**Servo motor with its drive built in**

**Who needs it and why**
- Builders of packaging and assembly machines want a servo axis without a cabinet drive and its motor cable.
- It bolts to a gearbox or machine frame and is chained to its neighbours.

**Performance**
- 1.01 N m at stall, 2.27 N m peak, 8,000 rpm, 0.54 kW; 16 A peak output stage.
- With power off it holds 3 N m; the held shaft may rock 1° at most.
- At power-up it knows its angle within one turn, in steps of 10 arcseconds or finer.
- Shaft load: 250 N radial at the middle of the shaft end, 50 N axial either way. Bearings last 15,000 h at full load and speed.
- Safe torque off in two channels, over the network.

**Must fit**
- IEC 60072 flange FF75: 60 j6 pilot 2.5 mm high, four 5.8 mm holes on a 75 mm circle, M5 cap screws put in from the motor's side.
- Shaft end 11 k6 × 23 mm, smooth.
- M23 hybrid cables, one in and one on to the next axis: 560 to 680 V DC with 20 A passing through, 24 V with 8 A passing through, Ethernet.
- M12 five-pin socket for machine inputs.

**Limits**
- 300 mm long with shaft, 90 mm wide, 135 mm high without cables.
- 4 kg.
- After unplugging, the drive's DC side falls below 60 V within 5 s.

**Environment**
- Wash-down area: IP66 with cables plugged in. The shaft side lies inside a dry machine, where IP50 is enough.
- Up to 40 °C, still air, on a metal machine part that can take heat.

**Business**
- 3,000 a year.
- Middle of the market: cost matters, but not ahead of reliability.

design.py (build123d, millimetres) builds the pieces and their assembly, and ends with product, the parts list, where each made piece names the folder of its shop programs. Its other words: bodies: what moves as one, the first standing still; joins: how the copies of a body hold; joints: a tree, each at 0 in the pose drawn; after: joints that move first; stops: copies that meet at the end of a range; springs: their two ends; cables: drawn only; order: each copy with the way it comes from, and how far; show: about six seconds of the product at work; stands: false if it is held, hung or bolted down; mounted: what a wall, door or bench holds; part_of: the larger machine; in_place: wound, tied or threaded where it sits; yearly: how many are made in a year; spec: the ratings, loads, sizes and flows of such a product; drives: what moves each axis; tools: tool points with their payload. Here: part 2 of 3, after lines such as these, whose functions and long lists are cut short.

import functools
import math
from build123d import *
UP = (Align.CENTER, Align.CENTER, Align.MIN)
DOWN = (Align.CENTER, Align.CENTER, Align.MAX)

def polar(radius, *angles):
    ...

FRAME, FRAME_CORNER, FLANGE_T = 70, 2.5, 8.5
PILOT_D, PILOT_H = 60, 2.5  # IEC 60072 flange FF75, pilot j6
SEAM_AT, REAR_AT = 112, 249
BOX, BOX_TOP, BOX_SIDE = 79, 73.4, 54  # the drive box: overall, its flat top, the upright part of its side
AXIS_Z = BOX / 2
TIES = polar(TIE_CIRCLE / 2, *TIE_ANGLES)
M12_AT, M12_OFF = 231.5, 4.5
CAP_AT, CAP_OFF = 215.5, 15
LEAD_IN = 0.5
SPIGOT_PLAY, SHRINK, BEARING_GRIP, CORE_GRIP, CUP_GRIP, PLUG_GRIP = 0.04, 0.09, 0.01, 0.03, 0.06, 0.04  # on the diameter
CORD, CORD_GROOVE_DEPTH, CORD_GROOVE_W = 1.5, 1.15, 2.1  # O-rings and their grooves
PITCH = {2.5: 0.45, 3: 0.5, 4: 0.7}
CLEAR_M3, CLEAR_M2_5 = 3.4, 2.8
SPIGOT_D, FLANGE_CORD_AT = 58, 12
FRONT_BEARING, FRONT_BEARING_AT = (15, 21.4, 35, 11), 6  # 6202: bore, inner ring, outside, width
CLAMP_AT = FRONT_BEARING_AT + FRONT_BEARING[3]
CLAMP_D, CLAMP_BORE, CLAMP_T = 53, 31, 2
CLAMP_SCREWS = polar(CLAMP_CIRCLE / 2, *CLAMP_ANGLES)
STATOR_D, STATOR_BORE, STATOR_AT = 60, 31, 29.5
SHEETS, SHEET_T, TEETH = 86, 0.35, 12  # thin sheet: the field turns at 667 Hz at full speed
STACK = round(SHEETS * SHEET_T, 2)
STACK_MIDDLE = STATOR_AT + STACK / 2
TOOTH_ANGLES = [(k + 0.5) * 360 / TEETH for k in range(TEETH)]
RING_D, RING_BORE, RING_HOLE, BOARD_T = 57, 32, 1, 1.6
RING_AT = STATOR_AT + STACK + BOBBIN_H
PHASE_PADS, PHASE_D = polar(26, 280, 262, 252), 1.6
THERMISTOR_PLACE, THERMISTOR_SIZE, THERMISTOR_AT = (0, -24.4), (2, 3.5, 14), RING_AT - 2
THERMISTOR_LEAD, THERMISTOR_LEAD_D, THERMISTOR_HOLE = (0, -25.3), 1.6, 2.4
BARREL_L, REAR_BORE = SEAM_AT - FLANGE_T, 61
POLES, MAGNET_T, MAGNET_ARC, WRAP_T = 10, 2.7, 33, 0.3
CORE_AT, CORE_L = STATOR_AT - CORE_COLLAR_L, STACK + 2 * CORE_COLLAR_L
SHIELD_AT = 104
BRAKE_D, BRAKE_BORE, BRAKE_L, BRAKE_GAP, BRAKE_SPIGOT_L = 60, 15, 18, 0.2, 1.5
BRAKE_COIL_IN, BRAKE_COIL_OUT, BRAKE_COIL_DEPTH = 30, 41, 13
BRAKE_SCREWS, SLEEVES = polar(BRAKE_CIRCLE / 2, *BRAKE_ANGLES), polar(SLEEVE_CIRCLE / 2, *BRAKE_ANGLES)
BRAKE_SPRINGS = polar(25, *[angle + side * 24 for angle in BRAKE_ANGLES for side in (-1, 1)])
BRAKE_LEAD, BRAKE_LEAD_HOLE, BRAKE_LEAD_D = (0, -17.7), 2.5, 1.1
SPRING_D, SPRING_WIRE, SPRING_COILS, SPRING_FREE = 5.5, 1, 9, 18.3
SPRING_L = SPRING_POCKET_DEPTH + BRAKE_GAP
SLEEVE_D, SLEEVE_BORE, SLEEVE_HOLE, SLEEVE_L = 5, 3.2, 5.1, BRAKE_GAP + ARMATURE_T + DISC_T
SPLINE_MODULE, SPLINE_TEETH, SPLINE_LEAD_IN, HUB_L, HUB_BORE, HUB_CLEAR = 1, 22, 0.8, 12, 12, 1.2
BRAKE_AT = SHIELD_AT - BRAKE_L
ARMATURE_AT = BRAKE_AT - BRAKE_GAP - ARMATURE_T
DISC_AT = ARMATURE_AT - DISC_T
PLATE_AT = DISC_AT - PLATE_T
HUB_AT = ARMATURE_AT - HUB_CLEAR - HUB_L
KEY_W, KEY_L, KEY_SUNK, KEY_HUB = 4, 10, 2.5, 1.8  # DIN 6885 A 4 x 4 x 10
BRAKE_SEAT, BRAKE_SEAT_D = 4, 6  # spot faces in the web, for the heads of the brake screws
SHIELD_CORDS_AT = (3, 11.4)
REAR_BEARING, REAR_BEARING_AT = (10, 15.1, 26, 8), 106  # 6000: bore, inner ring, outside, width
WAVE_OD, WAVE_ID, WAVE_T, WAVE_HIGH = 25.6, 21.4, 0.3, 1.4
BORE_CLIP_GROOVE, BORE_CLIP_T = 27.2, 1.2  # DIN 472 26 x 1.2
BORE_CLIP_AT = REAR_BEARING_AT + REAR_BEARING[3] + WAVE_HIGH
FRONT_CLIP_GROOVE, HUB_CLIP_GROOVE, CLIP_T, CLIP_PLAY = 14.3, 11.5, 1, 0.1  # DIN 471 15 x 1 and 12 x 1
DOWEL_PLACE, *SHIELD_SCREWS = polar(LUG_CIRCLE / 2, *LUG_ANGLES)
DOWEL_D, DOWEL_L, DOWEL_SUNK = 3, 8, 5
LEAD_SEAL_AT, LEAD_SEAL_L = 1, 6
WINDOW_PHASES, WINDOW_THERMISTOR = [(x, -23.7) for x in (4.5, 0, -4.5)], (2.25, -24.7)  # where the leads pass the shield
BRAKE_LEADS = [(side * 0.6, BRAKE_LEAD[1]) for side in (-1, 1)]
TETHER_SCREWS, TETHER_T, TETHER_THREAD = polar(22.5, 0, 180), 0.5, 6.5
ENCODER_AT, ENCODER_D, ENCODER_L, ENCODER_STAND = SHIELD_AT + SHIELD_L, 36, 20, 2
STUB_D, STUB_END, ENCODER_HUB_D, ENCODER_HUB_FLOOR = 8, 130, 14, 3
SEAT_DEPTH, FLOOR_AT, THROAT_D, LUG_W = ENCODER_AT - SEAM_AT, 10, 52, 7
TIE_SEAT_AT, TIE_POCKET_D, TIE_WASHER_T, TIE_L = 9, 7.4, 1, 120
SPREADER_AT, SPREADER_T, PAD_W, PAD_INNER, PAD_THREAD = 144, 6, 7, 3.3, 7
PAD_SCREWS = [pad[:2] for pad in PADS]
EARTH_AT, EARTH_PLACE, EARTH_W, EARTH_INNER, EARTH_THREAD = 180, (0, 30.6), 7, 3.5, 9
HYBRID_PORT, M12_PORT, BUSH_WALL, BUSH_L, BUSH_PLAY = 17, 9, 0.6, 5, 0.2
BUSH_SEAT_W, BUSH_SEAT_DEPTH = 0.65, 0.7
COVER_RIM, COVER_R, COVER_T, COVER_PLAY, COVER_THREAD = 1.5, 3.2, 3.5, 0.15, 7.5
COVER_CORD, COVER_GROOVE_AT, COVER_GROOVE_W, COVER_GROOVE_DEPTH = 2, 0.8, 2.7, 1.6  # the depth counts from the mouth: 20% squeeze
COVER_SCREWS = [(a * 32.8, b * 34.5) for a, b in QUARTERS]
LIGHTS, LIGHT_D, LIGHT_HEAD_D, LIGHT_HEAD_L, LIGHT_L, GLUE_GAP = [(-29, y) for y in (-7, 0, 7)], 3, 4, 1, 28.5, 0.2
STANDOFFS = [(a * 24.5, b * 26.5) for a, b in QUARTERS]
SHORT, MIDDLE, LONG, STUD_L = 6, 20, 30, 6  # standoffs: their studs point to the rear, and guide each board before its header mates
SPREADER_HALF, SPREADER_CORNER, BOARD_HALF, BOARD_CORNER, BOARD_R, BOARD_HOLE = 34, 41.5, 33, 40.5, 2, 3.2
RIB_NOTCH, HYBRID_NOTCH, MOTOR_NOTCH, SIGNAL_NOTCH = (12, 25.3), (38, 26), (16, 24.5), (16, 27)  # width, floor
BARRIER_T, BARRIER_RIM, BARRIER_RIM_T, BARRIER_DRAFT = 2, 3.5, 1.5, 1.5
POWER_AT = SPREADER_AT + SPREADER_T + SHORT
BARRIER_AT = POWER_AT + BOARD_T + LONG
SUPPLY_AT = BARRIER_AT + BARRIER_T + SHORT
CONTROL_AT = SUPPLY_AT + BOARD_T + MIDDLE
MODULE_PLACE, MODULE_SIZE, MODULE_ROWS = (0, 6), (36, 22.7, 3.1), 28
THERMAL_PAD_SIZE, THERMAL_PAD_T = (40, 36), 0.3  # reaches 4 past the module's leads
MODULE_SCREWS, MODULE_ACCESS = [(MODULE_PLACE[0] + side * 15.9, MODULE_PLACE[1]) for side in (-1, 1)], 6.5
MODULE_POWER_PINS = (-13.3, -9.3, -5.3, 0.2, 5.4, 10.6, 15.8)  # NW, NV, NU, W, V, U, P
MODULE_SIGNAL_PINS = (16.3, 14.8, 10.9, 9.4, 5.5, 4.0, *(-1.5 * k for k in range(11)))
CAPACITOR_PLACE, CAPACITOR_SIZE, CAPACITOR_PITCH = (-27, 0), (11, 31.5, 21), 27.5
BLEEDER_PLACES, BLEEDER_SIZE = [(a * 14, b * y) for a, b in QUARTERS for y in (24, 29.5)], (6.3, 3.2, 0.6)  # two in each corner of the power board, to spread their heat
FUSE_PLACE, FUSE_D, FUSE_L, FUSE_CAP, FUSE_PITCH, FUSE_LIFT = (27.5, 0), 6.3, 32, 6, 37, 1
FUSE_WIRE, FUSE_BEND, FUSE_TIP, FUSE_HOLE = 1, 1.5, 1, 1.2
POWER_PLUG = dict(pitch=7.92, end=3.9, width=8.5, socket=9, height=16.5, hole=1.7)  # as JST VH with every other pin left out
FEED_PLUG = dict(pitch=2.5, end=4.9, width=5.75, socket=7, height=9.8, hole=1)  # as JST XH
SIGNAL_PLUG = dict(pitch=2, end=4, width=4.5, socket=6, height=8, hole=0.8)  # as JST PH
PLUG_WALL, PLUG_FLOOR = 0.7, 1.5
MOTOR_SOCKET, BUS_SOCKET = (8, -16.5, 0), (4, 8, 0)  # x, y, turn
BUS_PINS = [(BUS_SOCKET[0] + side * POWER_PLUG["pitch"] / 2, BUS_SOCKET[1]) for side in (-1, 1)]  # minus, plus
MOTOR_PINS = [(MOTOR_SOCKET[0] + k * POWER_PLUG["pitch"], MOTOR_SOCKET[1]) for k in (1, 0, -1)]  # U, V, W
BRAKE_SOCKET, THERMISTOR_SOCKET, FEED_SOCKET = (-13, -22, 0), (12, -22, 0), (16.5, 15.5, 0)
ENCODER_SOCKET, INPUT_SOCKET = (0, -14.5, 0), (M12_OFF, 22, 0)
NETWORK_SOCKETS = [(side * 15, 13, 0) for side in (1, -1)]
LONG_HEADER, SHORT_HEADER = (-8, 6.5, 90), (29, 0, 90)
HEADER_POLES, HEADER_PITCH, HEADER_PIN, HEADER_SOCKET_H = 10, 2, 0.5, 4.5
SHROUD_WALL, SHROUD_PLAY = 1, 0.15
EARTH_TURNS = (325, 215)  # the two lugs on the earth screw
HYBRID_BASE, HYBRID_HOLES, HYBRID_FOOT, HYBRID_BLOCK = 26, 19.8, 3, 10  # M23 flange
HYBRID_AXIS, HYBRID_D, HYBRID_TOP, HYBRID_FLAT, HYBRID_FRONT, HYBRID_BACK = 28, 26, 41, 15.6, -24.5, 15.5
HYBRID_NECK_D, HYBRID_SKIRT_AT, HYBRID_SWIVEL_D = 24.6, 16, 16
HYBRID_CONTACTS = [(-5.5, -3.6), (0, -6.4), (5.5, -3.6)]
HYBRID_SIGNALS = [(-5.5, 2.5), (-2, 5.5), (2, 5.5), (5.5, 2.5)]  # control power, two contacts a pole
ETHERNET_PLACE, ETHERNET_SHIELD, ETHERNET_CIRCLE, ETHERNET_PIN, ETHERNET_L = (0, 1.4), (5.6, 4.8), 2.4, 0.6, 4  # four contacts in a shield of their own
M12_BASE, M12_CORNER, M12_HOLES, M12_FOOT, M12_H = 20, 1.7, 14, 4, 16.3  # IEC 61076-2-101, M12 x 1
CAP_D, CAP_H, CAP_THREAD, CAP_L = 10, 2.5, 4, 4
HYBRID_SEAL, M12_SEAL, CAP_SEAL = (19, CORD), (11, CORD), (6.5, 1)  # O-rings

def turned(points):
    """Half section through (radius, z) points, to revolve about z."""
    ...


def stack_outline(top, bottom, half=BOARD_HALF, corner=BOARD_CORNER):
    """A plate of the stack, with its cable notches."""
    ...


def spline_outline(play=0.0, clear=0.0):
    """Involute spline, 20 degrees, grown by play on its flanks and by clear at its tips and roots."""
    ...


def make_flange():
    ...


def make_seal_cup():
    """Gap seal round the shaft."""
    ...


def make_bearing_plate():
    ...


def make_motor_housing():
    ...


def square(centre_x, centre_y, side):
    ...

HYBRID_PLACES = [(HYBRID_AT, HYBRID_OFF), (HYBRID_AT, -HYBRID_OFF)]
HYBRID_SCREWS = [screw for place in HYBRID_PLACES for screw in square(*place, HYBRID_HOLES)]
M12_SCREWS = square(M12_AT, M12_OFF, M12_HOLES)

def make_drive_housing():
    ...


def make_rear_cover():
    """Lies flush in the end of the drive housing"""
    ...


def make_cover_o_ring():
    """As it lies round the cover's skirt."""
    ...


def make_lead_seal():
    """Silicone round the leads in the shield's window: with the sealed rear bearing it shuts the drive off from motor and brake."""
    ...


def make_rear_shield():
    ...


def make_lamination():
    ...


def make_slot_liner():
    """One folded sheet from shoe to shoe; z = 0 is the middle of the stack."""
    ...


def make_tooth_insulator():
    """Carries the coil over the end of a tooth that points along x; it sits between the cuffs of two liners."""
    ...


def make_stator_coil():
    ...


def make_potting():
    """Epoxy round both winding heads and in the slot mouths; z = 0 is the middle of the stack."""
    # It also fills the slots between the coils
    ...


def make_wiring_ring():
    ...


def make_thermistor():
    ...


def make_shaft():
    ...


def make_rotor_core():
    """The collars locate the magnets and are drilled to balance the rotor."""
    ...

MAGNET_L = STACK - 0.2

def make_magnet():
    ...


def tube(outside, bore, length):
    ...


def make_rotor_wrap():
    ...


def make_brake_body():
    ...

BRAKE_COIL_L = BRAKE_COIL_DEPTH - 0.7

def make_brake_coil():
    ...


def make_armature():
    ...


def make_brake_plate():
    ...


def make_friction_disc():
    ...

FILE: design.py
def make_brake_hub():
    tip = SPLINE_MODULE * (SPLINE_TEETH / 2 + 1)
    with BuildPart() as hub:
        extrude(spline_outline(), amount=HUB_L)
        revolve(turned([(tip - SPLINE_LEAD_IN, HUB_L), (tip + SPLINE_LEAD_IN, HUB_L - 2 * SPLINE_LEAD_IN), (tip + SPLINE_LEAD_IN, HUB_L)]), Axis.Z, mode=Mode.SUBTRACT)
        revolve(turned([(0, 0), (HUB_BORE / 2 + 0.4, 0), (HUB_BORE / 2, 0.4), (HUB_BORE / 2, HUB_L), (0, HUB_L)]), Axis.Z, mode=Mode.SUBTRACT)
        Box(HUB_BORE / 2 + KEY_HUB, KEY_W, HUB_L, align=(Align.MIN, Align.CENTER, Align.MIN), mode=Mode.SUBTRACT)
    return hub.part


def make_brake_sleeve():
    return tube(SLEEVE_D, SLEEVE_BORE, SLEEVE_L)


def make_brake_spring():
    return tube(SPRING_D, SPRING_D - 2 * SPRING_WIRE, SPRING_L)


# ================================================================ encoder

ENCODER_HUB_END = STUB_END + ENCODER_HUB_FLOOR - ENCODER_AT


def make_encoder_case():
    """With its spring tether."""
    with BuildPart() as case:
        revolve(turned([(ENCODER_HUB_D / 2 + 0.2, ENCODER_STAND), (ENCODER_D / 2, ENCODER_STAND), (ENCODER_D / 2, ENCODER_L - 1), (ENCODER_D / 2 - 1, ENCODER_L),
                        (3.5, ENCODER_L), (3.5, ENCODER_HUB_END + 0.3), (ENCODER_HUB_D / 2 + 0.2, ENCODER_HUB_END + 0.3)]), Axis.Z)
        with PolarLocations(TETHER_SCREWS[0][0], 2):
            with Locations((-1.5, 0)):
                Box(9, 8, TETHER_T, align=UP)
            with Locations((-5.75, 0)):
                Box(TETHER_T, 8, ENCODER_STAND, align=UP)
            Cylinder(BOARD_HOLE / 2, TETHER_T, align=UP, mode=Mode.SUBTRACT)
    return case.part


def make_encoder_shaft():
    """Blind hollow shaft, drawn onto the motor's stub by a centre screw."""
    floor = STUB_END - ENCODER_AT
    with BuildPart() as hub:
        revolve(turned([(STUB_D / 2, 1), (ENCODER_HUB_D / 2, 1), (ENCODER_HUB_D / 2, ENCODER_HUB_END), (BOARD_HOLE / 2, ENCODER_HUB_END),
                        (BOARD_HOLE / 2, floor), (STUB_D / 2, floor)]), Axis.Z)
    return hub.part


# ================================================================ drive electronics

def make_heat_spreader():
    with BuildPart() as spreader:
        extrude(stack_outline(RIB_NOTCH, MOTOR_NOTCH, SPREADER_HALF, SPREADER_CORNER), amount=SPREADER_T)
        with Locations(*PAD_SCREWS, *STANDOFFS):
            Hole(CLEAR_M3 / 2)
        with Locations(*MODULE_SCREWS):
            Hole(1.5)  # M3
    return spreader.part


def make_thermal_pad():
    with BuildPart() as pad:
        Box(*THERMAL_PAD_SIZE, THERMAL_PAD_T, align=UP)
        with Locations(*[(x - MODULE_PLACE[0], 0) for x, _ in MODULE_SCREWS]):
            Hole(CLEAR_M3 / 2)
    return pad.part


def make_power_module():
    """Six IGBTs with their gate drivers."""
    # The leads end at their shoulders; their tips go on through the board
    length, width, height = MODULE_SIZE
    with BuildPart() as module:
        Box(length, width, height, align=UP)
        with Locations(*[(x - MODULE_PLACE[0], 0) for x, _ in MODULE_SCREWS]):
            Hole(BOARD_HOLE / 2)
        for side, pins, wide in ((-1, MODULE_POWER_PINS, 2), (1, MODULE_SIGNAL_PINS, 1.1)):
            with Locations(*[(x, side * (width + MODULE_ROWS) / 4, height / 2) for x in pins]):
                Box(wide, (MODULE_ROWS - width) / 2, 0.5, align=UP)
            with Locations(*[(x, side * MODULE_ROWS / 2, height / 2) for x in pins]):
                Box(wide, 0.5, SHORT - THERMAL_PAD_T - height / 2, align=UP)
    return module.part


def make_link_capacitor():
    with BuildPart() as capacitor:
        Box(*CAPACITOR_SIZE, align=UP)
        fillet(capacitor.edges().filter_by(Axis.Z), 1)
    return capacitor.part


def make_bleeder_resistor():
    with BuildPart() as resistor:
        Box(*BLEEDER_SIZE, align=UP)
    return resistor.part


def make_bus_fuse():
    """Lies along y on its two leads, which are bent down through the board."""
    axis = FUSE_LIFT + FUSE_D / 2
    with BuildPart() as fuse:
        for d, start, end in ((FUSE_D - 0.4, 0, FUSE_L / 2 - FUSE_CAP), (FUSE_D, FUSE_L / 2 - FUSE_CAP, FUSE_L / 2)):
            with BuildSketch(Plane.XZ.offset(start)):
                with Locations((0, axis)):
                    Circle(d / 2)
            extrude(amount=end - start)
        with BuildLine(Plane.YZ):
            FilletPolyline((-FUSE_L / 2, axis), (-FUSE_PITCH / 2, axis), (-FUSE_PITCH / 2, -BOARD_T - FUSE_TIP), radius=FUSE_BEND)
        with BuildSketch(Plane.XZ.offset(FUSE_L / 2)):
            with Locations((0, axis)):
                Circle(FUSE_WIRE / 2)
        sweep()
        mirror(about=Plane.XZ)
    return fuse.part


def board(top, bottom, holes=()):
    with BuildPart() as bare:
        extrude(stack_outline(top, bottom), amount=BOARD_T)
        with Locations(*STANDOFFS):
            Hole(BOARD_HOLE / 2)
        for places, d in holes:
            with Locations(*places):
                Hole(d / 2)
    return bare.part


def make_power_board():
    fuse_leads = [(FUSE_PLACE[0], FUSE_PLACE[1] + side * FUSE_PITCH / 2) for side in (-1, 1)]
    return board(RIB_NOTCH, MOTOR_NOTCH, [(MODULE_SCREWS, MODULE_ACCESS), (BUS_PINS + MOTOR_PINS, POWER_PLUG["hole"]), (fuse_leads, FUSE_HOLE)])


def make_supply_board():
    return board(HYBRID_NOTCH, SIGNAL_NOTCH)


def make_control_board():
    return board(HYBRID_NOTCH, SIGNAL_NOTCH)


HEADER_SIZE = (HEADER_POLES * HEADER_PITCH, 2 * HEADER_PITCH)
SHROUD_SIZE = tuple(side + 2 * (SHROUD_WALL + SHROUD_PLAY) for side in HEADER_SIZE)
BARRIER_RIBS = [(side * (BOARD_HALF - 1.5), 0) for side in (-1, 1)]


def make_heat_barrier():
    """Keeps the power stage's heat off the boards behind it; two ribs stiffen it."""
    with BuildPart() as barrier:
        extrude(stack_outline(HYBRID_NOTCH, SIGNAL_NOTCH), amount=BARRIER_T)
        with BuildSketch(Plane.XY.offset(BARRIER_T)):
            with Locations(*BARRIER_RIBS):
                Rectangle(BARRIER_RIM_T, 44)
        extrude(amount=BARRIER_RIM - BARRIER_T, taper=BARRIER_DRAFT)
        with BuildSketch():
            with Locations(Location(LONG_HEADER[:2], LONG_HEADER[2])):
                RectangleRounded(SHROUD_SIZE[0] + 1.6, SHROUD_SIZE[1] + 1.6, 1)
            with Locations(*STANDOFFS):
                Circle(CLEAR_M3 / 2)
        extrude(amount=BARRIER_T, mode=Mode.SUBTRACT)
    return barrier.part


def plug_outline(poles, kind, grip=0.0):
    """The part of a plug that goes into its socket, with one corner cut as a key."""
    length, width = (poles - 1) * kind["pitch"] + kind["end"] - 2 * PLUG_WALL + grip, kind["width"] - 2 * PLUG_WALL + grip
    with BuildSketch(Plane.XY.offset(PLUG_FLOOR)) as outline:
        Rectangle(length, width)
        with Locations((length / 2, width / 2)):
            Rectangle(1.6, 1.6, mode=Mode.SUBTRACT)
    return outline.sketch


def make_socket(poles, kind):
    with BuildPart() as socket:
        Box((poles - 1) * kind["pitch"] + kind["end"], kind["width"], kind["socket"], align=UP)
        extrude(plug_outline(poles, kind), amount=kind["socket"], mode=Mode.SUBTRACT)
    return socket.part


def make_plug(poles, kind):
    with BuildPart() as plug:
        extrude(plug_outline(poles, kind, PLUG_GRIP), amount=kind["socket"] - PLUG_FLOOR)
        with Locations((0, 0, kind["socket"])):
            Box((poles - 1) * kind["pitch"] + kind["end"], kind["width"], kind["height"] - kind["socket"], align=UP)
    return plug.part


def make_header(gap):
    """Two rows of pins in a shroud of their full height, which leads the socket under the next board onto them."""
    # The socket's spring contacts and the solder tails are left out
    top, floor = gap - 0.5, gap - HEADER_SOCKET_H - 0.3
    with BuildPart() as header:
        Box(*SHROUD_SIZE, top, align=UP)
        with Locations((0, 0, floor)):
            Box(*[side + 2 * SHROUD_PLAY for side in HEADER_SIZE], gap, align=UP, mode=Mode.SUBTRACT)
        chamfer(header.faces().sort_by(Axis.Z)[-1].inner_wires().edges(), LEAD_IN)
        with Locations((0, 0, floor)):
            with GridLocations(HEADER_PITCH, HEADER_PITCH, HEADER_POLES, 2):
                Box(HEADER_PIN, HEADER_PIN, top - floor - 1, align=UP)
    return header.part


def make_header_socket():
    with BuildPart() as socket:
        Box(*HEADER_SIZE, HEADER_SOCKET_H, align=DOWN)
        with Locations((0, 0, -0.6)):
            with GridLocations(HEADER_PITCH, HEADER_PITCH, HEADER_POLES, 2):
                Box(HEADER_PIN + 0.2, HEADER_PIN + 0.2, HEADER_SOCKET_H, align=DOWN, mode=Mode.SUBTRACT)
    return socket.part


def make_light_pipe():
    with BuildPart() as pipe:
        Cylinder(LIGHT_D / 2, LIGHT_L, align=DOWN)
        Cylinder(LIGHT_HEAD_D / 2, LIGHT_HEAD_L, align=DOWN)
    return pipe.part


TERMINAL_T, TERMINAL_RING, TERMINAL_L, TERMINAL_BARREL, TERMINAL_D = 0.8, 8, 12, 5, 3.9  # DIN 46234 4-2.5: turned any way, it stays 3 from all that is live
LOCK_WASHER = (9, 4.3, 0.5)  # DIN 137 M4, pressed flat


def make_ring_terminal():
    with BuildPart() as terminal:
        with BuildSketch():
            Circle(TERMINAL_RING / 2)
            Rectangle(TERMINAL_L - TERMINAL_BARREL + 1, TERMINAL_D - 1, align=(Align.MIN, Align.CENTER))
            Circle(LOCK_WASHER[1] / 2, mode=Mode.SUBTRACT)
        extrude(amount=TERMINAL_T)
        with BuildSketch(Plane.YZ.offset(TERMINAL_L)):
            with Locations((0, TERMINAL_D / 2)):
                Circle(TERMINAL_D / 2)
        extrude(amount=-TERMINAL_BARREL)
    return terminal.part


# ================================================================ connectors

MOUTH = Axis((0, 0, HYBRID_AXIS), (1, 0, 0))


def seal_groove(bore, cord):
    """Face groove for an O-ring, upward from z = 0."""
    return tube(bore + 2.4 * cord, bore - 0.4 * cord, 0.75 * cord)


def make_hybrid_base():
    with BuildPart() as base:
        with BuildSketch():
            RectangleRounded(HYBRID_BASE, HYBRID_BASE, 3)
        extrude(amount=HYBRID_BLOCK)
        with BuildSketch(Plane.XY.offset(HYBRID_FOOT)):
            with GridLocations(HYBRID_HOLES + 4.2, HYBRID_HOLES + 4.2, 2, 2):
                RectangleRounded(10, 10, 2.9)  # room for the screws
        extrude(amount=HYBRID_BLOCK, mode=Mode.SUBTRACT)
        with Locations(*[(x, y, HYBRID_FOOT) for x, y in square(0, 0, HYBRID_HOLES)]):
            CounterSinkHole(CLEAR_M2_5 / 2, SUNK_HEAD[0] / 2, counter_sink_angle=90)
        Hole(HYBRID_SWIVEL_D / 2)
        add(seal_groove(*HYBRID_SEAL), mode=Mode.SUBTRACT)
    return base.part


@functools.cache
def hybrid_elbow():
    """The angled shell that both hybrid connectors share."""
    r = HYBRID_D / 2
    (side, rise), = polar(r, 25)
    with BuildPart() as elbow:
        with BuildSketch(Plane.YZ.offset(HYBRID_FRONT)):
            with BuildLine():
                roof = Polyline((side, HYBRID_AXIS + rise), (HYBRID_FLAT / 2, HYBRID_TOP), (-HYBRID_FLAT / 2, HYBRID_TOP), (-side, HYBRID_AXIS + rise))
                ThreePointArc(roof @ 1, (0, HYBRID_AXIS - r), roof @ 0)
            make_face()
        extrude(amount=HYBRID_BACK - HYBRID_FRONT)
        with BuildSketch(Plane.XY.offset(HYBRID_SKIRT_AT)):
            Circle(r - 0.2)
            Rectangle(HYBRID_BACK, HYBRID_D - 0.4, align=(Align.MIN, Align.CENTER))
        extrude(amount=HYBRID_AXIS - HYBRID_SKIRT_AT)
        with BuildSketch(Plane.XY.offset(HYBRID_SKIRT_AT - 2)):
            with Locations((HYBRID_BACK - 40, 0)):
                SlotOverall(80, HYBRID_D + 0.2)  # rounds the back
        extrude(amount=HYBRID_TOP, mode=Mode.INTERSECT)
        revolve(turned([(0, 0), ((HYBRID_SWIVEL_D + PLUG_GRIP) / 2, 0), ((HYBRID_SWIVEL_D + PLUG_GRIP) / 2, HYBRID_BLOCK), (HYBRID_NECK_D / 2, HYBRID_BLOCK),
                        (HYBRID_NECK_D / 2, HYBRID_AXIS), (0, HYBRID_AXIS)]), Axis.Z)
        with BuildSketch(Plane.XY.offset(HYBRID_AXIS - 6)):
            with Locations(*[(-10.5, way * (r + 1.2)) for way in (-1, 1)]):
                RectangleRounded(6, 4, 1)  # key flats
        extrude(amount=12, mode=Mode.SUBTRACT)
        with BuildSketch(Plane.XY.offset(HYBRID_AXIS + 1)):
            with Locations(*[(12.8, way * 11.3) for way in (-1, 1)]):
                Circle(3)  # finger scallops
        extrude(amount=9, mode=Mode.SUBTRACT)
        with Locations((10.8, 0, HYBRID_TOP)):
            Hole(2.8, 3.5)  # the lid screw's recess
    return elbow.part


def mouth_section(points):
    """Half section through (x, radius) points, to revolve about the connector's axis."""
    return turned([(x, HYBRID_AXIS + r) for x, r in points])


def across_mouth(x):
    return Plane((x, 0, HYBRID_AXIS), x_dir=(0, 1, 0), z_dir=(1, 0, 0))


def ethernet_contacts(x):
    with BuildSketch(across_mouth(x)) as contacts:
        with Locations(ETHERNET_PLACE):
            Circle(ETHERNET_SHIELD[0] / 2)
            Circle(ETHERNET_SHIELD[1] / 2, mode=Mode.SUBTRACT)
            with PolarLocations(ETHERNET_CIRCLE / 2, 4):
                Circle(ETHERNET_PIN / 2)
    return contacts.sketch


def make_output_connector():
    front, insert = -57, -46
    with BuildPart() as connector:
        add(hybrid_elbow())
        revolve(mouth_section([(HYBRID_FRONT, 0), (HYBRID_FRONT, 12.6), (-28, 11.8), (-28, 13.2), (-28.6, 13.7), (front + 0.5, 13.7), (front, 13.2),
                               (front, 12), (insert, 12), (insert, 0)]), MOUTH)
        with BuildSketch(across_mouth(front)):
            for angle in (52, 82, 112, 142, 180, 218, 248, 278, 308):
                with Locations(Location(polar(14.1, 90 + angle)[0], 90 + angle)):
                    Rectangle(2, 5)  # grip flutes of the coupling sleeve
        extrude(amount=18, mode=Mode.SUBTRACT)
        with BuildSketch(across_mouth(insert)):
            with Locations(*HYBRID_CONTACTS):
                Circle(1.8)
                Circle(0.8, mode=Mode.SUBTRACT)
        extrude(amount=-5)
        with BuildSketch(across_mouth(insert)):
            with Locations(*HYBRID_SIGNALS):
                Circle(0.6)
        extrude(amount=4, mode=Mode.SUBTRACT)
        extrude(ethernet_contacts(insert), amount=ETHERNET_L, mode=Mode.SUBTRACT)
    return connector.part


def make_input_connector():
    front, insert, barrel = -51.5, -45, 10.8
    with BuildPart() as connector:
        add(hybrid_elbow())
        revolve(mouth_section([(HYBRID_FRONT, 0), (HYBRID_FRONT, 12.6), (-27.5, 11.4), (-28.5, 11.4), (-28.5, 12.3), (-30.2, 12.3), (-30.2, barrel), (-47.5, barrel),
                               (-47.5, 10.1), (front, 10.1), (front, 9.2), (insert, 9.2), (insert, 0)]), MOUTH)
        with BuildSketch(across_mouth(-42.7)):
            for start, end in ((54, 126), (158, 230), (310, 382)):
                Polygon((0, 0), *polar(20, start, (start + end) / 2, end), align=None)
            Circle(barrel + 0.7, mode=Mode.INTERSECT)  # quick-lock lands
        extrude(amount=8.6)
        with BuildSketch(across_mouth(insert)):
            Circle(9.5)
            with Locations((0, -0.8)):
                Rectangle(20, 7, align=(Align.CENTER, Align.MAX), mode=Mode.INTERSECT)  # the tongue that shrouds the bus contacts
            with Locations((0, 4.4)):
                Circle(6.2, mode=Mode.SUBTRACT)  # it dips between the outer contacts
            with Locations(*HYBRID_CONTACTS):
                Circle(1.9, mode=Mode.SUBTRACT)
        extrude(amount=-11.2)
        with BuildSketch(across_mouth(insert)):
            with Locations(*HYBRID_SIGNALS):
                Circle(0.6)
        extrude(amount=-5)
        extrude(ethernet_contacts(insert), amount=-ETHERNET_L)
    return connector.part


def make_m12_connector():
    with BuildPart() as connector:
        with BuildSketch() as base:
            Rectangle(M12_BASE, M12_BASE)
            chamfer(base.vertices(), M12_CORNER)
        extrude(amount=M12_FOOT)
        revolve(turned([(0, M12_FOOT), (6, M12_FOOT), (6, 13.5), (5.25, 14), (5.25, M12_H), (4.15, M12_H), (4.15, 8), (0, 8)]), Axis.Z)
        with Locations(*[(x, y, 8) for x, y in [(0, 0), *polar(2.5, 45, 135, 225, 315)]]):
            Cylinder(0.5, 6, align=UP)
        with Locations(*[(x, y, M12_FOOT) for x, y in square(0, 0, M12_HOLES)]):
            CounterSinkHole(CLEAR_M2_5 / 2, SUNK_HEAD[0] / 2, counter_sink_angle=90)
        add(seal_groove(*M12_SEAL), mode=Mode.SUBTRACT)
    return connector.part


def make_port_bush(port):
    """Keeps the leads off the port's edge; the connector shuts its collar in."""
    with BuildPart() as bush:
        Cylinder((port - BUSH_PLAY) / 2 + BUSH_SEAT_W, BUSH_WALL, align=UP)
        Cylinder((port - BUSH_PLAY) / 2, BUSH_L - BUSH_WALL, align=DOWN)
        Hole((port - BUSH_PLAY) / 2 - BUSH_WALL)
    return bush.part


def make_cap():
    with BuildPart() as cap:
        Cylinder(CAP_D / 2, CAP_H, align=UP)
        fillet(cap.edges().sort_by(Axis.Z)[-1], 0.6)
        Cylinder(CAP_THREAD / 2, CAP_L, align=DOWN)
        with Locations((0, 0, CAP_H)):
            Box(0.8, 6, 0.8, align=DOWN, mode=Mode.SUBTRACT)
        add(seal_groove(*CAP_SEAL), mode=Mode.SUBTRACT)
    return cap.part


# ================================================================ standard parts

CAP_HEAD = {3: (5.5, 3, 2.5), 4: (7, 4, 3)}  # ISO 4762: across, high, key
SUNK_HEAD = (5.6, 1.55, 1.5)  # ISO 10642 M2.5
BUTTON_HEAD = (5.7, 1.65, 2)  # ISO 7380 M3


def screw(d, length, head, key, key_depth):
    """head: its half section from the shank upward."""
    with BuildPart() as piece:
        revolve(turned([(0, -length), (0.4 * d, -length), (d / 2, 0.1 * d - length), *head, (0, head[-1][1])]), Axis.Z)
        with BuildSketch(Plane.XY.offset(head[-1][1])):
            RegularPolygon(key / 2, 6, major_radius=False)
        extrude(amount=-key_depth, mode=Mode.SUBTRACT)
    return piece.part


def make_cap_screw(d, length):
    across, high, key = CAP_HEAD[d]
    return screw(d, length, [(d / 2, 0), (across / 2, 0), (across / 2, 0.9 * high), (0.45 * across, high)], key, 0.55 * high)


def make_sunk_screw(length):
    across, high, key = SUNK_HEAD
    return screw(2.5, length, [(1.25, -high), (across / 2, 0)], key, 1.1)


def make_button_screw(length):
    across, high, key = BUTTON_HEAD
    return screw(3, length, [(1.5, 0), (across / 2, 0), (across / 2, 0.25), (2.6, 0.66), (2, 1.2), (1.2, high)], key, 1)


def make_standoff(length):
    with BuildPart() as standoff:
        with BuildSketch():
            RegularPolygon(2.75, 6, major_radius=False)
        extrude(amount=length)
        Cylinder(1.5, STUD_L, align=DOWN)
        with Locations((0, 0, length)):
            Hole(1.5, standoff_thread(length))
    return standoff.part


def make_nut():
    """ISO 4032 M3."""
    with BuildPart() as nut:
        with BuildSketch():
            RegularPolygon(2.75, 6, major_radius=False)
        extrude(amount=2.4)
        Hole(1.5)
    return nut.part


def standoff_thread(length):
    return min(length - 1, 6)


def make_inner_ring(bearing):
    bore, inner, _, width = bearing
    return tube(inner, bore, width)


def make_outer_ring(bearing):
    _, inner, outside, width = bearing
    with BuildPart() as ring:
        add(tube(outside, inner + 0.4, width))
        chamfer(ring.edges().filter_by(GeomType.CIRCLE).group_by(SortBy.RADIUS)[-1], 0.3)
    return ring.part


def make_o_ring(bore, cord=CORD):
    with BuildPart() as ring:
        Torus((bore + cord) / 2, cord / 2)
    return ring.part


def make_dowel():
    with BuildPart() as dowel:
        Cylinder(DOWEL_D / 2, DOWEL_L, align=UP)
        chamfer(dowel.edges().filter_by(GeomType.CIRCLE), 0.3)
    return dowel.part


def make_key():
    with BuildPart() as key:
        with BuildSketch():
            SlotOverall(KEY_L, KEY_W)
        extrude(amount=KEY_W)
    return key.part


def make_shaft_circlip(groove, lug, back, wide, gap):
    """DIN 471, sprung into its groove."""
    inner, across, hole = groove / 2, (gap + wide) / 2, 1.7
    with BuildPart() as ring:
        with BuildSketch() as flat:
            with Locations((0, 0.2 * back)):
                Circle(inner + 0.8 * back)  # off centre: the ring thins towards its lugs
            with Locations((-across, -0.6 * inner), (across, -0.6 * inner)):
                Rectangle(wide, inner + lug, align=(Align.CENTER, Align.MAX))
            Circle(inner + lug, mode=Mode.INTERSECT)
            Circle(inner, mode=Mode.SUBTRACT)
            Rectangle(gap, inner + 2 * lug, align=(Align.CENTER, Align.MAX), mode=Mode.SUBTRACT)
            fillet(flat.vertices(), 0.15 * back)
            down = math.sqrt((inner + lug - hole) ** 2 - across**2)
            with Locations((-across, -down), (across, -down)):
                Circle(hole / 2, mode=Mode.SUBTRACT)  # for the pliers
        extrude(amount=CLIP_T)
    return ring.part


def make_bore_circlip():
    """DIN 472, sprung into its groove."""
    outer, lug, back, hole, gap = BORE_CLIP_GROOVE / 2, 4.7, 2.8, 2, 5.3
    reach, across = outer - lug + hole, gap / 2 + hole
    turn = math.asin(across / reach)
    with BuildPart() as ring:
        with BuildSketch() as flat:
            Circle(outer + back)
            with Locations((0, -0.2 * back)):
                Circle(outer - 0.8 * back, mode=Mode.SUBTRACT)  # off centre: the ring thins towards its lugs
            with Locations(Location((0, 0, 0), (0, 0, math.degrees(turn)))):
                with Locations((-gap / 4, -outer)):
                    Rectangle(2 * hole + gap / 2, 2 * lug)
            mirror(about=Plane.YZ)
            Circle(outer, mode=Mode.INTERSECT)
            Rectangle(gap, 2 * outer, align=(Align.CENTER, Align.MAX), mode=Mode.SUBTRACT)
            fillet(flat.vertices(), 0.2 * back)
            with Locations(*[(side * across, -reach * math.cos(turn)) for side in (-1, 1)]):
                Circle(hole / 2, mode=Mode.SUBTRACT)  # for the pliers
        extrude(amount=BORE_CLIP_T)
    return ring.part


def make_wave_spring():
    wave = (WAVE_HIGH - WAVE_T) / 2
    rim = lambda d: Edge.make_spline([(*polar(d / 2, a)[0], wave + wave * math.cos(math.radians(3 * a))) for a in range(0, 360, 10)], periodic=True)
    with BuildPart() as washer:
        extrude(Face.make_surface_from_curves(rim(WAVE_ID), rim(WAVE_OD)), amount=WAVE_T, dir=(0, 0, 1))
    return washer.part


# ================================================================ assembly

def at(station, x=0.0, y=0.0, turn=0.0, flip=False):
    """A place on or beside the motor's axis; flip turns the piece to face the front."""
    return Location(Plane((station, x, AXIS_Z + y), x_dir=(0, 1, 0), z_dir=(1, 0, 0))) * Rot(0, 0, turn) * Rot(180 * flip, 0, 0)


def on_top(station, y, lift=0.0):
    return Location((station, y, BOX + lift))


def point(station, x=0.0, y=0.0):
    return [station, x, AXIS_Z + y]


POWER_FACE, SUPPLY_FACE, CONTROL_FACE = POWER_AT + BOARD_T, SUPPLY_AT + BOARD_T, CONTROL_AT + BOARD_T
MODULE_AT = SPREADER_AT + SPREADER_T + THERMAL_PAD_T
PAIR_SOCKETS = [BRAKE_SOCKET, THERMISTOR_SOCKET]
SIGNAL_SOCKETS = [*NETWORK_SOCKETS, ENCODER_SOCKET, INPUT_SOCKET]

if __name__ == "__main__":
    lamination, insulator, coil, magnet = make_lamination(), make_tooth_insulator(), make_stator_coil(), make_magnet()
    sleeve, spring, light_pipe, hybrid_base = make_brake_sleeve(), make_brake_spring(), make_light_pipe(), make_hybrid_base()
    cap_m3x10, button_m3x6, button_m3x8 = make_cap_screw(3, 10), make_button_screw(6), make_button_screw(8)

    tie_screw, tie_washer, connector_screw = make_cap_screw(4, TIE_L), tube(7, 4.1, TIE_WASHER_T), make_sunk_screw(8)
    spigot_seal, header_socket, liner, terminal = make_o_ring(SPIGOT_D - 2 * CORD), make_header_socket(), make_slot_liner(), make_ring_terminal()
    assembly = Compound(children=[
        at(0) * make_flange(),  # Flange-1
        at(-PILOT_H) * make_seal_cup(),  # Seal cup-1
        at(FLANGE_T) * make_motor_housing(),  # Motor housing-1
        at(SEAM_AT) * make_drive_housing(),  # Drive housing-1
        at(SHIELD_AT) * make_rear_shield(),  # Rear shield-1
        at(REAR_AT - COVER_T) * make_rear_cover(),  # Rear cover-1
        at(REAR_AT - COVER_T - COVER_GROOVE_AT - COVER_GROOVE_W / 2) * make_cover_o_ring(),  # Cover O-ring-1
        *[at(REAR_AT, *p) * make_sunk_screw(10) for p in COVER_SCREWS],  # Cover screw
        *[at(REAR_AT, *p) * light_pipe for p in LIGHTS],  # Light pipe
        *[at(SEAM_AT + TIE_SEAT_AT, *p) * tie_washer for p in TIES],  # Sealing washer
        *[at(SEAM_AT + TIE_SEAT_AT + TIE_WASHER_T, *p) * tie_screw for p in TIES],  # Tie screw
        *[at(z + CORD_GROOVE_W / 2) * spigot_seal for z in (FLANGE_CORD_AT, SHIELD_AT + SHIELD_CORDS_AT[1])],  # Spigot O-ring
        at(SHIELD_AT + SHIELD_CORDS_AT[0] + CORD_GROOVE_W / 2) * make_o_ring(REAR_BORE - 2 * CORD),  # Shield O-ring-1
        at(ENCODER_AT - DOWEL_SUNK, *DOWEL_PLACE) * make_dowel(),  # Dowel-1
        *[at(SEAM_AT + FLOOR_AT, *p) * cap_m3x10 for p in SHIELD_SCREWS],  # Shield screw
        at(SHIELD_AT) * make_lead_seal(),  # Lead seal-1
        *[at(STATOR_AT + k * SHEET_T) * lamination for k in range(SHEETS)],  # Stator lamination
        *[at(STACK_MIDDLE, turn=k * 360 / TEETH) * liner for k in range(TEETH)],  # Slot liner
        *[at(z, turn=a, flip=z == STATOR_AT) * insulator for z in (STATOR_AT, STATOR_AT + STACK) for a in TOOTH_ANGLES],  # Tooth insulator
        *[at(STACK_MIDDLE, turn=a) * coil for a in TOOTH_ANGLES],  # Stator coil
        at(STACK_MIDDLE) * make_potting(),  # Stator potting-1
        at(RING_AT) * make_wiring_ring(),  # Wiring ring-1
        at(THERMISTOR_AT, *THERMISTOR_PLACE) * make_thermistor(),  # Thermistor-1
        at(0) * make_shaft(),  # Shaft-1
        at(CORE_AT) * make_rotor_core(),  # Rotor core-1
        *[at(STACK_MIDDLE - MAGNET_L / 2, turn=k * 360 / POLES) * magnet for k in range(POLES)],  # Rotor magnet
        at(STACK_MIDDLE - MAGNET_L / 2) * make_rotor_wrap(),  # Rotor wrap-1
        at(FRONT_BEARING_AT) * make_inner_ring(FRONT_BEARING),  # Front bearing inner-1
        at(FRONT_BEARING_AT) * make_outer_ring(FRONT_BEARING),  # Front bearing outer-1
        at(FRONT_BEARING_AT - CLIP_T) * make_shaft_circlip(FRONT_CLIP_GROOVE, 3.6, 2.2, 3.4, 3.3),  # Front circlip-1
        at(CLAMP_AT) * make_bearing_plate(),  # Bearing plate-1
        *[at(CLAMP_AT + CLAMP_T, *p) * button_m3x8 for p in CLAMP_SCREWS],  # Bearing plate screw
        at(REAR_BEARING_AT) * make_inner_ring(REAR_BEARING),  # Rear bearing inner-1
        at(REAR_BEARING_AT) * make_outer_ring(REAR_BEARING),  # Rear bearing outer-1
        at(BORE_CLIP_AT - WAVE_HIGH, turn=90) * make_wave_spring(),  # Wave spring-1
        at(BORE_CLIP_AT) * make_bore_circlip(),  # Bore circlip-1
        at(HUB_AT + HUB_L / 2, HUB_BORE / 2 - KEY_SUNK) * Rot(0, 90, 0) * make_key(),  # Key-1
        at(HUB_AT) * make_brake_hub(),  # Brake hub-1
        at(HUB_AT + HUB_L) * make_shaft_circlip(HUB_CLIP_GROOVE, 3.3, 1.8, 3.4, 3.3),  # Hub circlip-1
        at(BRAKE_AT) * make_brake_body(),  # Brake body-1
        at(BRAKE_AT + BRAKE_COIL_DEPTH - BRAKE_COIL_L) * make_brake_coil(),  # Brake coil-1
        *[at(BRAKE_AT - BRAKE_GAP, *p) * spring for p in BRAKE_SPRINGS],  # Brake spring
        at(ARMATURE_AT) * make_armature(),  # Armature-1
        at(DISC_AT) * make_friction_disc(),  # Friction disc-1
        *[at(DISC_AT, *p) * sleeve for p in SLEEVES],  # Brake sleeve
        at(PLATE_AT) * make_brake_plate(),  # Brake plate-1
        *[at(PLATE_AT, *p, flip=True) * make_button_screw(16) for p in SLEEVES],  # Brake plate screw
        *[at(SHIELD_AT + BRAKE_SEAT, *p) * cap_m3x10 for p in BRAKE_SCREWS],  # Brake screw
        at(ENCODER_AT) * make_encoder_case(),  # Encoder case-1
        at(ENCODER_AT) * make_encoder_shaft(),  # Encoder shaft-1
        at(ENCODER_AT + ENCODER_HUB_END) * cap_m3x10,  # Encoder screw-1
        *[at(ENCODER_AT + TETHER_T, *p) * button_m3x6 for p in TETHER_SCREWS],  # Tether screw
        at(SPREADER_AT) * make_heat_spreader(),  # Heat spreader-1
        *[at(SPREADER_AT + SPREADER_T, *p) * make_button_screw(12) for p in PAD_SCREWS],  # Spreader screw
        at(SPREADER_AT + SPREADER_T, *MODULE_PLACE) * make_thermal_pad(),  # Thermal pad-1
        at(MODULE_AT, *MODULE_PLACE) * make_power_module(),  # Power module-1
        *[at(MODULE_AT + MODULE_SIZE[2], *p) * button_m3x8 for p in MODULE_SCREWS],  # Module screw
        *[at(SPREADER_AT, *p, flip=True) * make_button_screw(10) for p in STANDOFFS],  # Standoff screw
        *[at(z, *p, flip=True) * make_standoff(SHORT) for z in (POWER_AT, SUPPLY_AT) for p in STANDOFFS],  # Short standoff
        *[at(BARRIER_AT, *p, flip=True) * make_standoff(LONG) for p in STANDOFFS],  # Long standoff
        *[at(CONTROL_AT, *p, flip=True) * make_standoff(MIDDLE) for p in STANDOFFS],  # Middle standoff
        at(POWER_AT) * make_power_board(),  # Power board-1
        at(POWER_FACE, *CAPACITOR_PLACE) * make_link_capacitor(),  # Link capacitor-1
        at(POWER_FACE, *MOTOR_SOCKET) * make_socket(3, POWER_PLUG),  # Motor socket-1
        at(POWER_FACE, *MOTOR_SOCKET) * make_plug(3, POWER_PLUG),  # Motor plug-1
        at(POWER_FACE, *BUS_SOCKET) * make_socket(2, POWER_PLUG),  # Bus socket-1
        at(POWER_FACE, *BUS_SOCKET) * make_plug(2, POWER_PLUG),  # Bus plug-1
        at(POWER_FACE, *FUSE_PLACE) * make_bus_fuse(),  # Bus fuse-1
        *[at(POWER_FACE, *p) * make_bleeder_resistor() for p in BLEEDER_PLACES],  # Bleeder resistor
        at(POWER_FACE, *LONG_HEADER) * make_header(SUPPLY_AT - POWER_FACE),  # Long header-1
        at(BARRIER_AT) * make_heat_barrier(),  # Heat barrier-1
        at(SUPPLY_AT) * make_supply_board(),  # Supply board-1
        at(SUPPLY_FACE, *SHORT_HEADER) * make_header(MIDDLE),  # Short header-1
        *[at(z, *p) * header_socket for z, p in ((SUPPLY_AT, LONG_HEADER), (CONTROL_AT, SHORT_HEADER))],  # Header socket
        *[at(SUPPLY_FACE, *p) * make_socket(2, SIGNAL_PLUG) for p in PAIR_SOCKETS],  # Pair socket
        *[at(SUPPLY_FACE, *p) * make_plug(2, SIGNAL_PLUG) for p in PAIR_SOCKETS],  # Pair plug
        at(SUPPLY_FACE, *FEED_SOCKET) * make_socket(2, FEED_PLUG),  # Feed socket-1
        at(SUPPLY_FACE, *FEED_SOCKET) * make_plug(2, FEED_PLUG),  # Feed plug-1
        at(CONTROL_AT) * make_control_board(),  # Control board-1
        *[at(CONTROL_FACE, *p) * make_socket(5, SIGNAL_PLUG) for p in SIGNAL_SOCKETS],  # Signal socket
        *[at(CONTROL_FACE, *p) * make_plug(5, SIGNAL_PLUG) for p in SIGNAL_SOCKETS],  # Signal plug
        *[at(CONTROL_FACE, *p) * make_nut() for p in STANDOFFS],  # Board nut
        *[at(EARTH_AT + k * TERMINAL_T, *EARTH_PLACE, turn) * terminal for k, turn in enumerate(EARTH_TURNS)],  # Earth terminal
        at(EARTH_AT + 2 * TERMINAL_T, *EARTH_PLACE) * tube(*LOCK_WASHER),  # Earth washer-1
        at(EARTH_AT + 2 * TERMINAL_T + LOCK_WASHER[2], *EARTH_PLACE) * make_cap_screw(4, 10),  # Earth screw-1
        *[on_top(*p) * hybrid_base for p in HYBRID_PLACES],  # Hybrid base
        on_top(*HYBRID_PLACES[0]) * make_input_connector(),  # Input connector-1
        on_top(*HYBRID_PLACES[1]) * make_output_connector(),  # Output connector-1
        *[on_top(*p, 0.375 * CORD) * make_o_ring(*HYBRID_SEAL) for p in HYBRID_PLACES],  # Hybrid O-ring
        *[on_top(*p, -BUSH_SEAT_DEPTH) * make_port_bush(HYBRID_PORT) for p in HYBRID_PLACES],  # Hybrid bush
        on_top(M12_AT, M12_OFF, -BUSH_SEAT_DEPTH) * make_port_bush(M12_PORT),  # M12 bush-1
        on_top(M12_AT, M12_OFF) * make_m12_connector(),  # M12 connector-1
        on_top(M12_AT, M12_OFF, 0.375 * CORD) * make_o_ring(*M12_SEAL),  # M12 O-ring-1
        *[on_top(*p, foot) * connector_screw for places, foot in ((HYBRID_SCREWS, HYBRID_FOOT), (M12_SCREWS, M12_FOOT)) for p in places],  # Connector screw
        on_top(CAP_AT, CAP_OFF) * make_cap(),  # Cap-1
        on_top(CAP_AT, CAP_OFF, 0.375 * CAP_SEAL[1]) * make_o_ring(*CAP_SEAL),  # Cap O-ring-1
    ])


FRONT, BACK, ABOVE = [-1, 0, 0], [1, 0, 0], [0, 0, 1]


def copies(name, count, first=1):
    return [f"{name}-{k}" for k in range(first, first + count)]


def put(names, way=BACK, travel=40):
    return {"put": [names] if isinstance(names, str) else names, "from": way, "travel": travel}


def outward(angle):
    return [0, *polar(1, angle)[0]]


def lead(d, colour, *corners):
    """A cable through (station, x, y) corners, bent at a little over three diameters."""
    points, radius = [Vector(*point(*c)) for c in corners], 3.15 * d
    ways = [(b - a).normalized() for a, b in zip(points, points[1:])]
    run = [(points[0], ways[0])]
    for corner, a, b in zip(points[1:], ways, ways[1:]):
        half = math.radians(a.get_angle(b)) / 2
        run += [(corner - a * radius * math.tan(half), a),
                (corner + (b - a).normalized() * radius * (1 / math.cos(half) - 1), (a + b).normalized()),
                (corner + b * radius * math.tan(half), b)]
    run.append((points[-1], ways[-1]))
    return {"d": d, "finish": f"{colour} plastic", "through": [["frame", [round(v, 2) for v in p], [round(v, 3) for v in way]] for p, way in run]}


def into_plug(start, face, kind, place, rise):
    """The last corners of a lead that comes along the axis at start and loops forward into its plug."""
    top = face + kind["height"]
    return [(top + rise, *start), (top + rise, *place[:2]), (top, *place[:2])]


ROOF, RING_FACE = BOX / 2, RING_AT + BOARD_T
PHASE_RUN, SIGNAL_RUN, ROOF_RUN = -27.5, -30.8, 29.5  # heights at which the leads pass the stack
PAST_DISC, IN_NOTCH, PAST_SEAL = BRAKE_AT, BRAKE_AT + 12, SHIELD_AT + LEAD_SEAL_AT + LEAD_SEAL_L + 1.5
LINKS = [(2.6, "black", 162.3), (2.6, "red", 165.1), (3.4, "white", 168.3)]  # bus minus, bus plus and the control power's pair: diameter, colour, station
LINK_OFF, LINK_RUN = 12, 23.5  # they go from port to port under the earth rib
BUS_WAYS = [((169, 15.5, 32.5), (174.5, 9.5, 21.5), 191), ((169, 19.5, 30.5), (176, 14, 21.5), 194)]  # two corners, and the station of the last one
ENCODER_LEAD_AT, ENCODER_LEAD = 128, (-6.6, -16.7)
EARTH_PORT_AT, FEED_PORT_AT, NETWORK_PORT_AT = 164, 171, 171.5
FEED_OFF, FEED_RUN, NETWORK_OFF = 13.5, 30.5, 17.2


def earth_lead(station, turn):
    """From the port above, round and into its lug's barrel."""
    corner, end = [(EARTH_PLACE[0] + x, EARTH_PLACE[1] + y) for reach in (2 * TERMINAL_L, TERMINAL_L) for x, y in polar(reach, turn)]
    return lead(2.6, "green", (EARTH_PORT_AT, corner[0], ROOF), (EARTH_PORT_AT, *corner), (station, *corner), (station, *end))


CABLES = [
    *[lead(PHASE_D, colour, (RING_FACE, *pad), (PAST_DISC, *pad), (IN_NOTCH, x, y), (124, x, y), (138, x, PHASE_RUN),
           *into_plug((x, PHASE_RUN), POWER_FACE, POWER_PLUG, pin, 6))
      for pad, (x, y), pin, colour in zip(PHASE_PADS, WINDOW_PHASES, MOTOR_PINS, ("brown", "black", "blue"))],
    lead(THERMISTOR_LEAD_D, "white", (THERMISTOR_AT, *THERMISTOR_LEAD), (PAST_DISC, *THERMISTOR_LEAD), (IN_NOTCH, *WINDOW_THERMISTOR), (124, *WINDOW_THERMISTOR),
         (138, WINDOW_THERMISTOR[0], SIGNAL_RUN), *into_plug((WINDOW_THERMISTOR[0], SIGNAL_RUN), SUPPLY_FACE, SIGNAL_PLUG, THERMISTOR_SOCKET, 5.5)),
    *[lead(BRAKE_LEAD_D, colour, (BRAKE_AT + BRAKE_COIL_DEPTH, *start), (PAST_SEAL, *start), (119.5, x, -21), (124, x, -21), (139, x, SIGNAL_RUN),
           *into_plug((x, SIGNAL_RUN), SUPPLY_FACE, SIGNAL_PLUG, (BRAKE_SOCKET[0] + side * SIGNAL_PLUG["pitch"] / 2, BRAKE_SOCKET[1]), 6.5 + side))
      for start, colour, side, x in zip(BRAKE_LEADS, ("red", "black"), (-1, 1), (-2.8, -1.65))],
    lead(2.4, "grey", (ENCODER_LEAD_AT, *ENCODER_LEAD), (ENCODER_LEAD_AT, ENCODER_LEAD[0], SIGNAL_RUN), *into_plug((ENCODER_LEAD[0], SIGNAL_RUN), CONTROL_FACE, SIGNAL_PLUG, ENCODER_SOCKET, 8.5)),
    *[lead(d, colour, (z, LINK_OFF, ROOF), (z, LINK_OFF, LINK_RUN), (z, -LINK_OFF, LINK_RUN), (z, -LINK_OFF, ROOF)) for d, colour, z in LINKS],
    *[lead(2.2, colour, (*first[:2], ROOF), first, second, (last, *pin), (POWER_FACE + POWER_PLUG["height"], *pin))
      for (first, second, last), pin, colour in zip(BUS_WAYS, BUS_PINS, ("black", "red"))],
    *[earth_lead(EARTH_AT + k * TERMINAL_T + TERMINAL_D / 2, turn) for k, turn in enumerate(EARTH_TURNS)],
    lead(2.4, "white", (FEED_PORT_AT, FEED_OFF, ROOF), (FEED_PORT_AT, FEED_OFF, FEED_RUN), *into_plug((FEED_OFF, FEED_RUN), SUPPLY_FACE, FEED_PLUG, FEED_SOCKET, 7.7)),
    *[lead(2.6, "teal", (NETWORK_PORT_AT, x, ROOF), (NETWORK_PORT_AT, x, ROOF_RUN), *into_plug((x, ROOF_RUN), CONTROL_FACE, SIGNAL_PLUG, socket, 8.7))
      for x, socket in zip((NETWORK_OFF, -NETWORK_OFF), NETWORK_SOCKETS)],
    lead(1.2, "grey", (M12_AT, M12_OFF, ROOF), (M12_AT, *INPUT_SOCKET[:2]), (CONTROL_FACE + SIGNAL_PLUG["height"], *INPUT_SOCKET[:2])),
]

BLACK = "#353535 paint"
LAMINATIONS, INSULATORS, COILS, MAGNETS = copies("Stator lamination", SHEETS), copies("Tooth insulator", 2 * TEETH), copies("Stator coil", TEETH), copies("Rotor magnet", POLES)
LINERS = copies("Slot liner", TEETH)
ENCODER = "absolute encoder 36 mm, single-turn 18 bit, RS-485, 5 V, blind shaft 8, with spring tether"


def made(material, finish):
    return {"material": material, "finish": finish}


def unit(name, material, finish, grams, **more):
    return {"bought": name, "material": material, "finish": finish, "grams": grams, **more}


def thread(male, d, z0, z1):
    return {"male": male, "d": d, "pitch": PITCH[d], "from": [0, 0, z0], "to": [0, 0, z1]}


def standoff_unit(length):
    return unit(f"brass board pillar M3 x {length}, stud {STUD_L}, hexagon 5.5", "brass", "brass", round(0.223 * length, 1),
                threads=[thread(True, 3, -0.75, -STUD_L), thread(False, 3, length, length - standoff_thread(length))])


MADE = {
    "Flange": made("aluminium A380", BLACK),
    "Seal cup": made("aluminium 6061-T6", "aluminium"),
    "Motor housing": made("aluminium 6063-T6", BLACK),
    "Drive housing": made("aluminium A380", BLACK),
    "Rear shield": made("aluminium A380", "aluminium"),
    "Rear cover": made("aluminium A380", BLACK),
    "Stator lamination": made("electrical steel M270-35A", "steel"),
    "Tooth insulator": made("PBT-GF30 V0", "white plastic"),
    "Wiring ring": made("FR4", "green"),
    "Shaft": made("steel C45", "bright steel"),
    "Rotor core": made("free-cutting steel 11SMnPb30", "steel"),
    "Bearing plate": made("mild steel S235", "zinc steel"),
    "Brake hub": made("steel C45", "blackened steel"),
    "Brake body": made("free-cutting steel 11SMnPb30", "zinc steel"),
    "Brake spring": made("spring steel", "steel"),
    "Armature": made("mild steel S235", "steel"),
    "Friction disc": made("bakelite", "brown plastic"),  # a phenolic friction compound, bought with a static friction of 0.35 or more
    "Brake sleeve": made("free-cutting steel 11SMnPb30", "steel"),
    "Brake plate": made("mild steel S235", "steel"),
    "Heat spreader": made("aluminium 6061-T6", "aluminium"),
    "Heat barrier": made("PBT-GF30 V0", "white plastic"),
    "Power board": made("FR4", "green"),
    "Supply board": made("FR4", "green"),
    "Control board": made("FR4", "green"),
}

# Screws inside the motor and the drive go in with threadlocker
BOUGHT = {
    "Cover screw": {"bought": "ISO10642 M2.5x10", "finish": "stainless steel"},
    "Tie screw": unit(f"motor through bolt M4 x {TIE_L}, socket head, 10.9, black zinc flake", "steel", "blackened steel", 12.9, threads=[thread(True, 4, 20 - TIE_L, -TIE_L)]),
    "Connector screw": {"bought": "ISO10642 M2.5x8", "finish": "stainless steel"},
    "Bearing plate screw": {"bought": "ISO7380 M3x8"},
    "Brake plate screw": {"bought": "ISO7380 M3x16"},
    "Brake screw": {"bought": "ISO4762 M3x10"},
    "Encoder screw": {"bought": "ISO4762 M3x10"},
    "Tether screw": {"bought": "ISO7380 M3x6"},
    "Spreader screw": {"bought": "ISO7380 M3x12"},
    "Module screw": {"bought": "ISO7380 M3x8"},
    "Shield screw": {"bought": "ISO4762 M3x10"},
    "Standoff screw": {"bought": "ISO7380 M3x10"},
    "Board nut": {"bought": "ISO4032 M3"},
    "Earth screw": {"bought": "ISO4762 M4x10"},
    "Earth washer": {"bought": "DIN137 M4"},
    "Dowel": {"bought": f"ISO2338 {DOWEL_D}x{DOWEL_L}"},
    "Spigot O-ring": {"bought": "ORING 55x1.5"},
    "Shield O-ring": {"bought": "ORING 58x1.5"},
    "Hybrid O-ring": {"bought": "ORING 19x1.5"},
    "M12 O-ring": {"bought": "ORING 11x1.5"},
    "Cap O-ring": {"bought": "ORING 6.5x1"},
    "Cover O-ring": {"bought": "ORING 80x2"},
    # Both bearings are 2RS, with a rubbing seal on each side
    "Front bearing inner": {"bought": "BEARING 6202"},
    "Front bearing outer": {"bought": "BEARING 6202"},
    "Rear bearing inner": {"bought": "BEARING 6000"},
    "Rear bearing outer": {"bought": "BEARING 6000"},
    "Sealing washer": unit("self-centring bonded seal M4, 4.1 x 7 x 1, nitrile", "steel", "zinc steel", 0.15),
    "Front circlip": unit("shaft circlip DIN 471 15 x 1, groove 14.3 x 1.1", "spring steel", "blackened spring steel", 0.7, flexible=True),
    "Hub circlip": unit("shaft circlip DIN 471 12 x 1, groove 11.5 x 1.1", "spring steel", "blackened spring steel", 0.5, flexible=True),
    "Bore circlip": unit("bore circlip DIN 472 26 x 1.2, groove 27.2 x 1.3", "spring steel", "blackened spring steel", 1.6, flexible=True),
    "Wave spring": unit("wave spring washer for bearing 6000, 25.6 x 21.4 x 0.3, 40 N", "spring steel", "bright steel", 0.4, flexible=True),
    "Key": unit("parallel key DIN6885 A 4 x 4 x 10, steel C45", "steel C45", "bright steel", 1.1),
    "Slot liner": unit("aramid slot paper 0.25, 220 C, cut and folded by the inserter", "aramid", "cream plastic", 0.3),
    "Stator coil": unit("enamelled copper wire 0.45, grade 2, 200 C, 69 turns", "copper", "copper", 8.9),
    "Stator potting": unit("two-part epoxy potting resin, thermally conductive, 180 C", "epoxy resin", "dark red plastic", 30),
    "Thermistor": unit("NTC slot thermistor 10k, 200 C, double-sleeved with its leads, reinforced insulation for 1000 V", "polyimide", "amber plastic", 0.2),
    "Lead seal": unit("neutral-cure silicone sealant, 200 C", "silicone", "grey rubber", 1),
    "Rotor magnet": unit("arc magnet NdFeB N42SH, R14.7 x R12 x 33 degrees x 29.9", "neodymium", "nickel", 4.7),
    "Rotor wrap": unit("aramid cord in epoxy, 0.3 mm", "aramid", "yellow plastic", 1.1),
    "Brake coil": unit("brake magnet coil 11.8 ohm, 430 turns of 0.3 on a bobbin, 24 V to open, 4 W to hold", "copper", "copper", 32),
    "Encoder case": unit(ENCODER, "aluminium", "aluminium", 55),
    "Encoder shaft": unit(ENCODER, "stainless steel", "stainless steel", 12),
    "Thermal pad": unit("thermal pad 0.3 mm, 3 W/mK, 4 kV", "silicone", "pink plastic", 1.1),
    "Power module": unit("intelligent power module IM818-MCC, six IGBTs with gate drivers, 1200 V 16 A", "epoxy", "black plastic", 7),
    "Link capacitor": unit("film capacitor 3 uF 900 V, pitch 27.5", "PP", "blue plastic", 9),
    "Motor socket": unit("keyed board socket, 3 poles, pitch 7.92, 1000 V 10 A", "PA6", "white plastic", 1.5),
    "Motor plug": unit("keyed crimp plug, 3 poles, pitch 7.92, 1000 V 10 A", "PA6", "white plastic", 2),
    "Bus fuse": unit("ceramic fuse 6.3 x 32 with leads, 4 A fast, breaks 10 kA at 1000 V DC", "ceramic", "white plastic", 3),
    "Bleeder resistor": unit("chip resistor 2512, 180 kilohm, 1 W at 70 C, 200 V", "ceramic", "black plastic", 0.04),
    "Bus socket": unit("keyed board socket, 2 poles, pitch 7.92, 1000 V 10 A", "PA6", "white plastic", 1),
    "Bus plug": unit("keyed crimp plug, 2 poles, pitch 7.92, 1000 V 10 A", "PA6", "white plastic", 1.4),
    "Feed socket": unit("keyed board socket, 2 poles, pitch 2.5, 250 V 3 A", "PA6", "black plastic", 0.3),
    "Feed plug": unit("keyed crimp plug, 2 poles, pitch 2.5, 250 V 3 A", "PA6", "black plastic", 0.3),
    "Pair socket": unit("keyed board socket, 2 poles, pitch 2, 100 V 2 A", "PA6", "white plastic", 0.2),
    "Pair plug": unit("keyed crimp plug, 2 poles, pitch 2, 100 V 2 A", "PA6", "white plastic", 0.2),
    "Signal socket": unit("keyed board socket, 5 poles, pitch 2, 100 V 2 A", "PA6", "white plastic", 0.4),
    "Signal plug": unit("keyed crimp plug, 5 poles, pitch 2, 100 V 2 A", "PA6", "white plastic", 0.4),
    "Long header": unit("fully shrouded board stacking header 2 x 10, pitch 2, 38 high", "PA6", "black plastic", 6),
    "Short header": unit("fully shrouded board stacking header 2 x 10, pitch 2, 20 high", "PA6", "black plastic", 3),
    "Header socket": unit("pin socket 2 x 10, pitch 2, 4.5 high", "PA6", "black plastic", 0.7),
    "Short standoff": standoff_unit(SHORT),
    "Middle standoff": standoff_unit(MIDDLE),
    "Long standoff": standoff_unit(LONG),
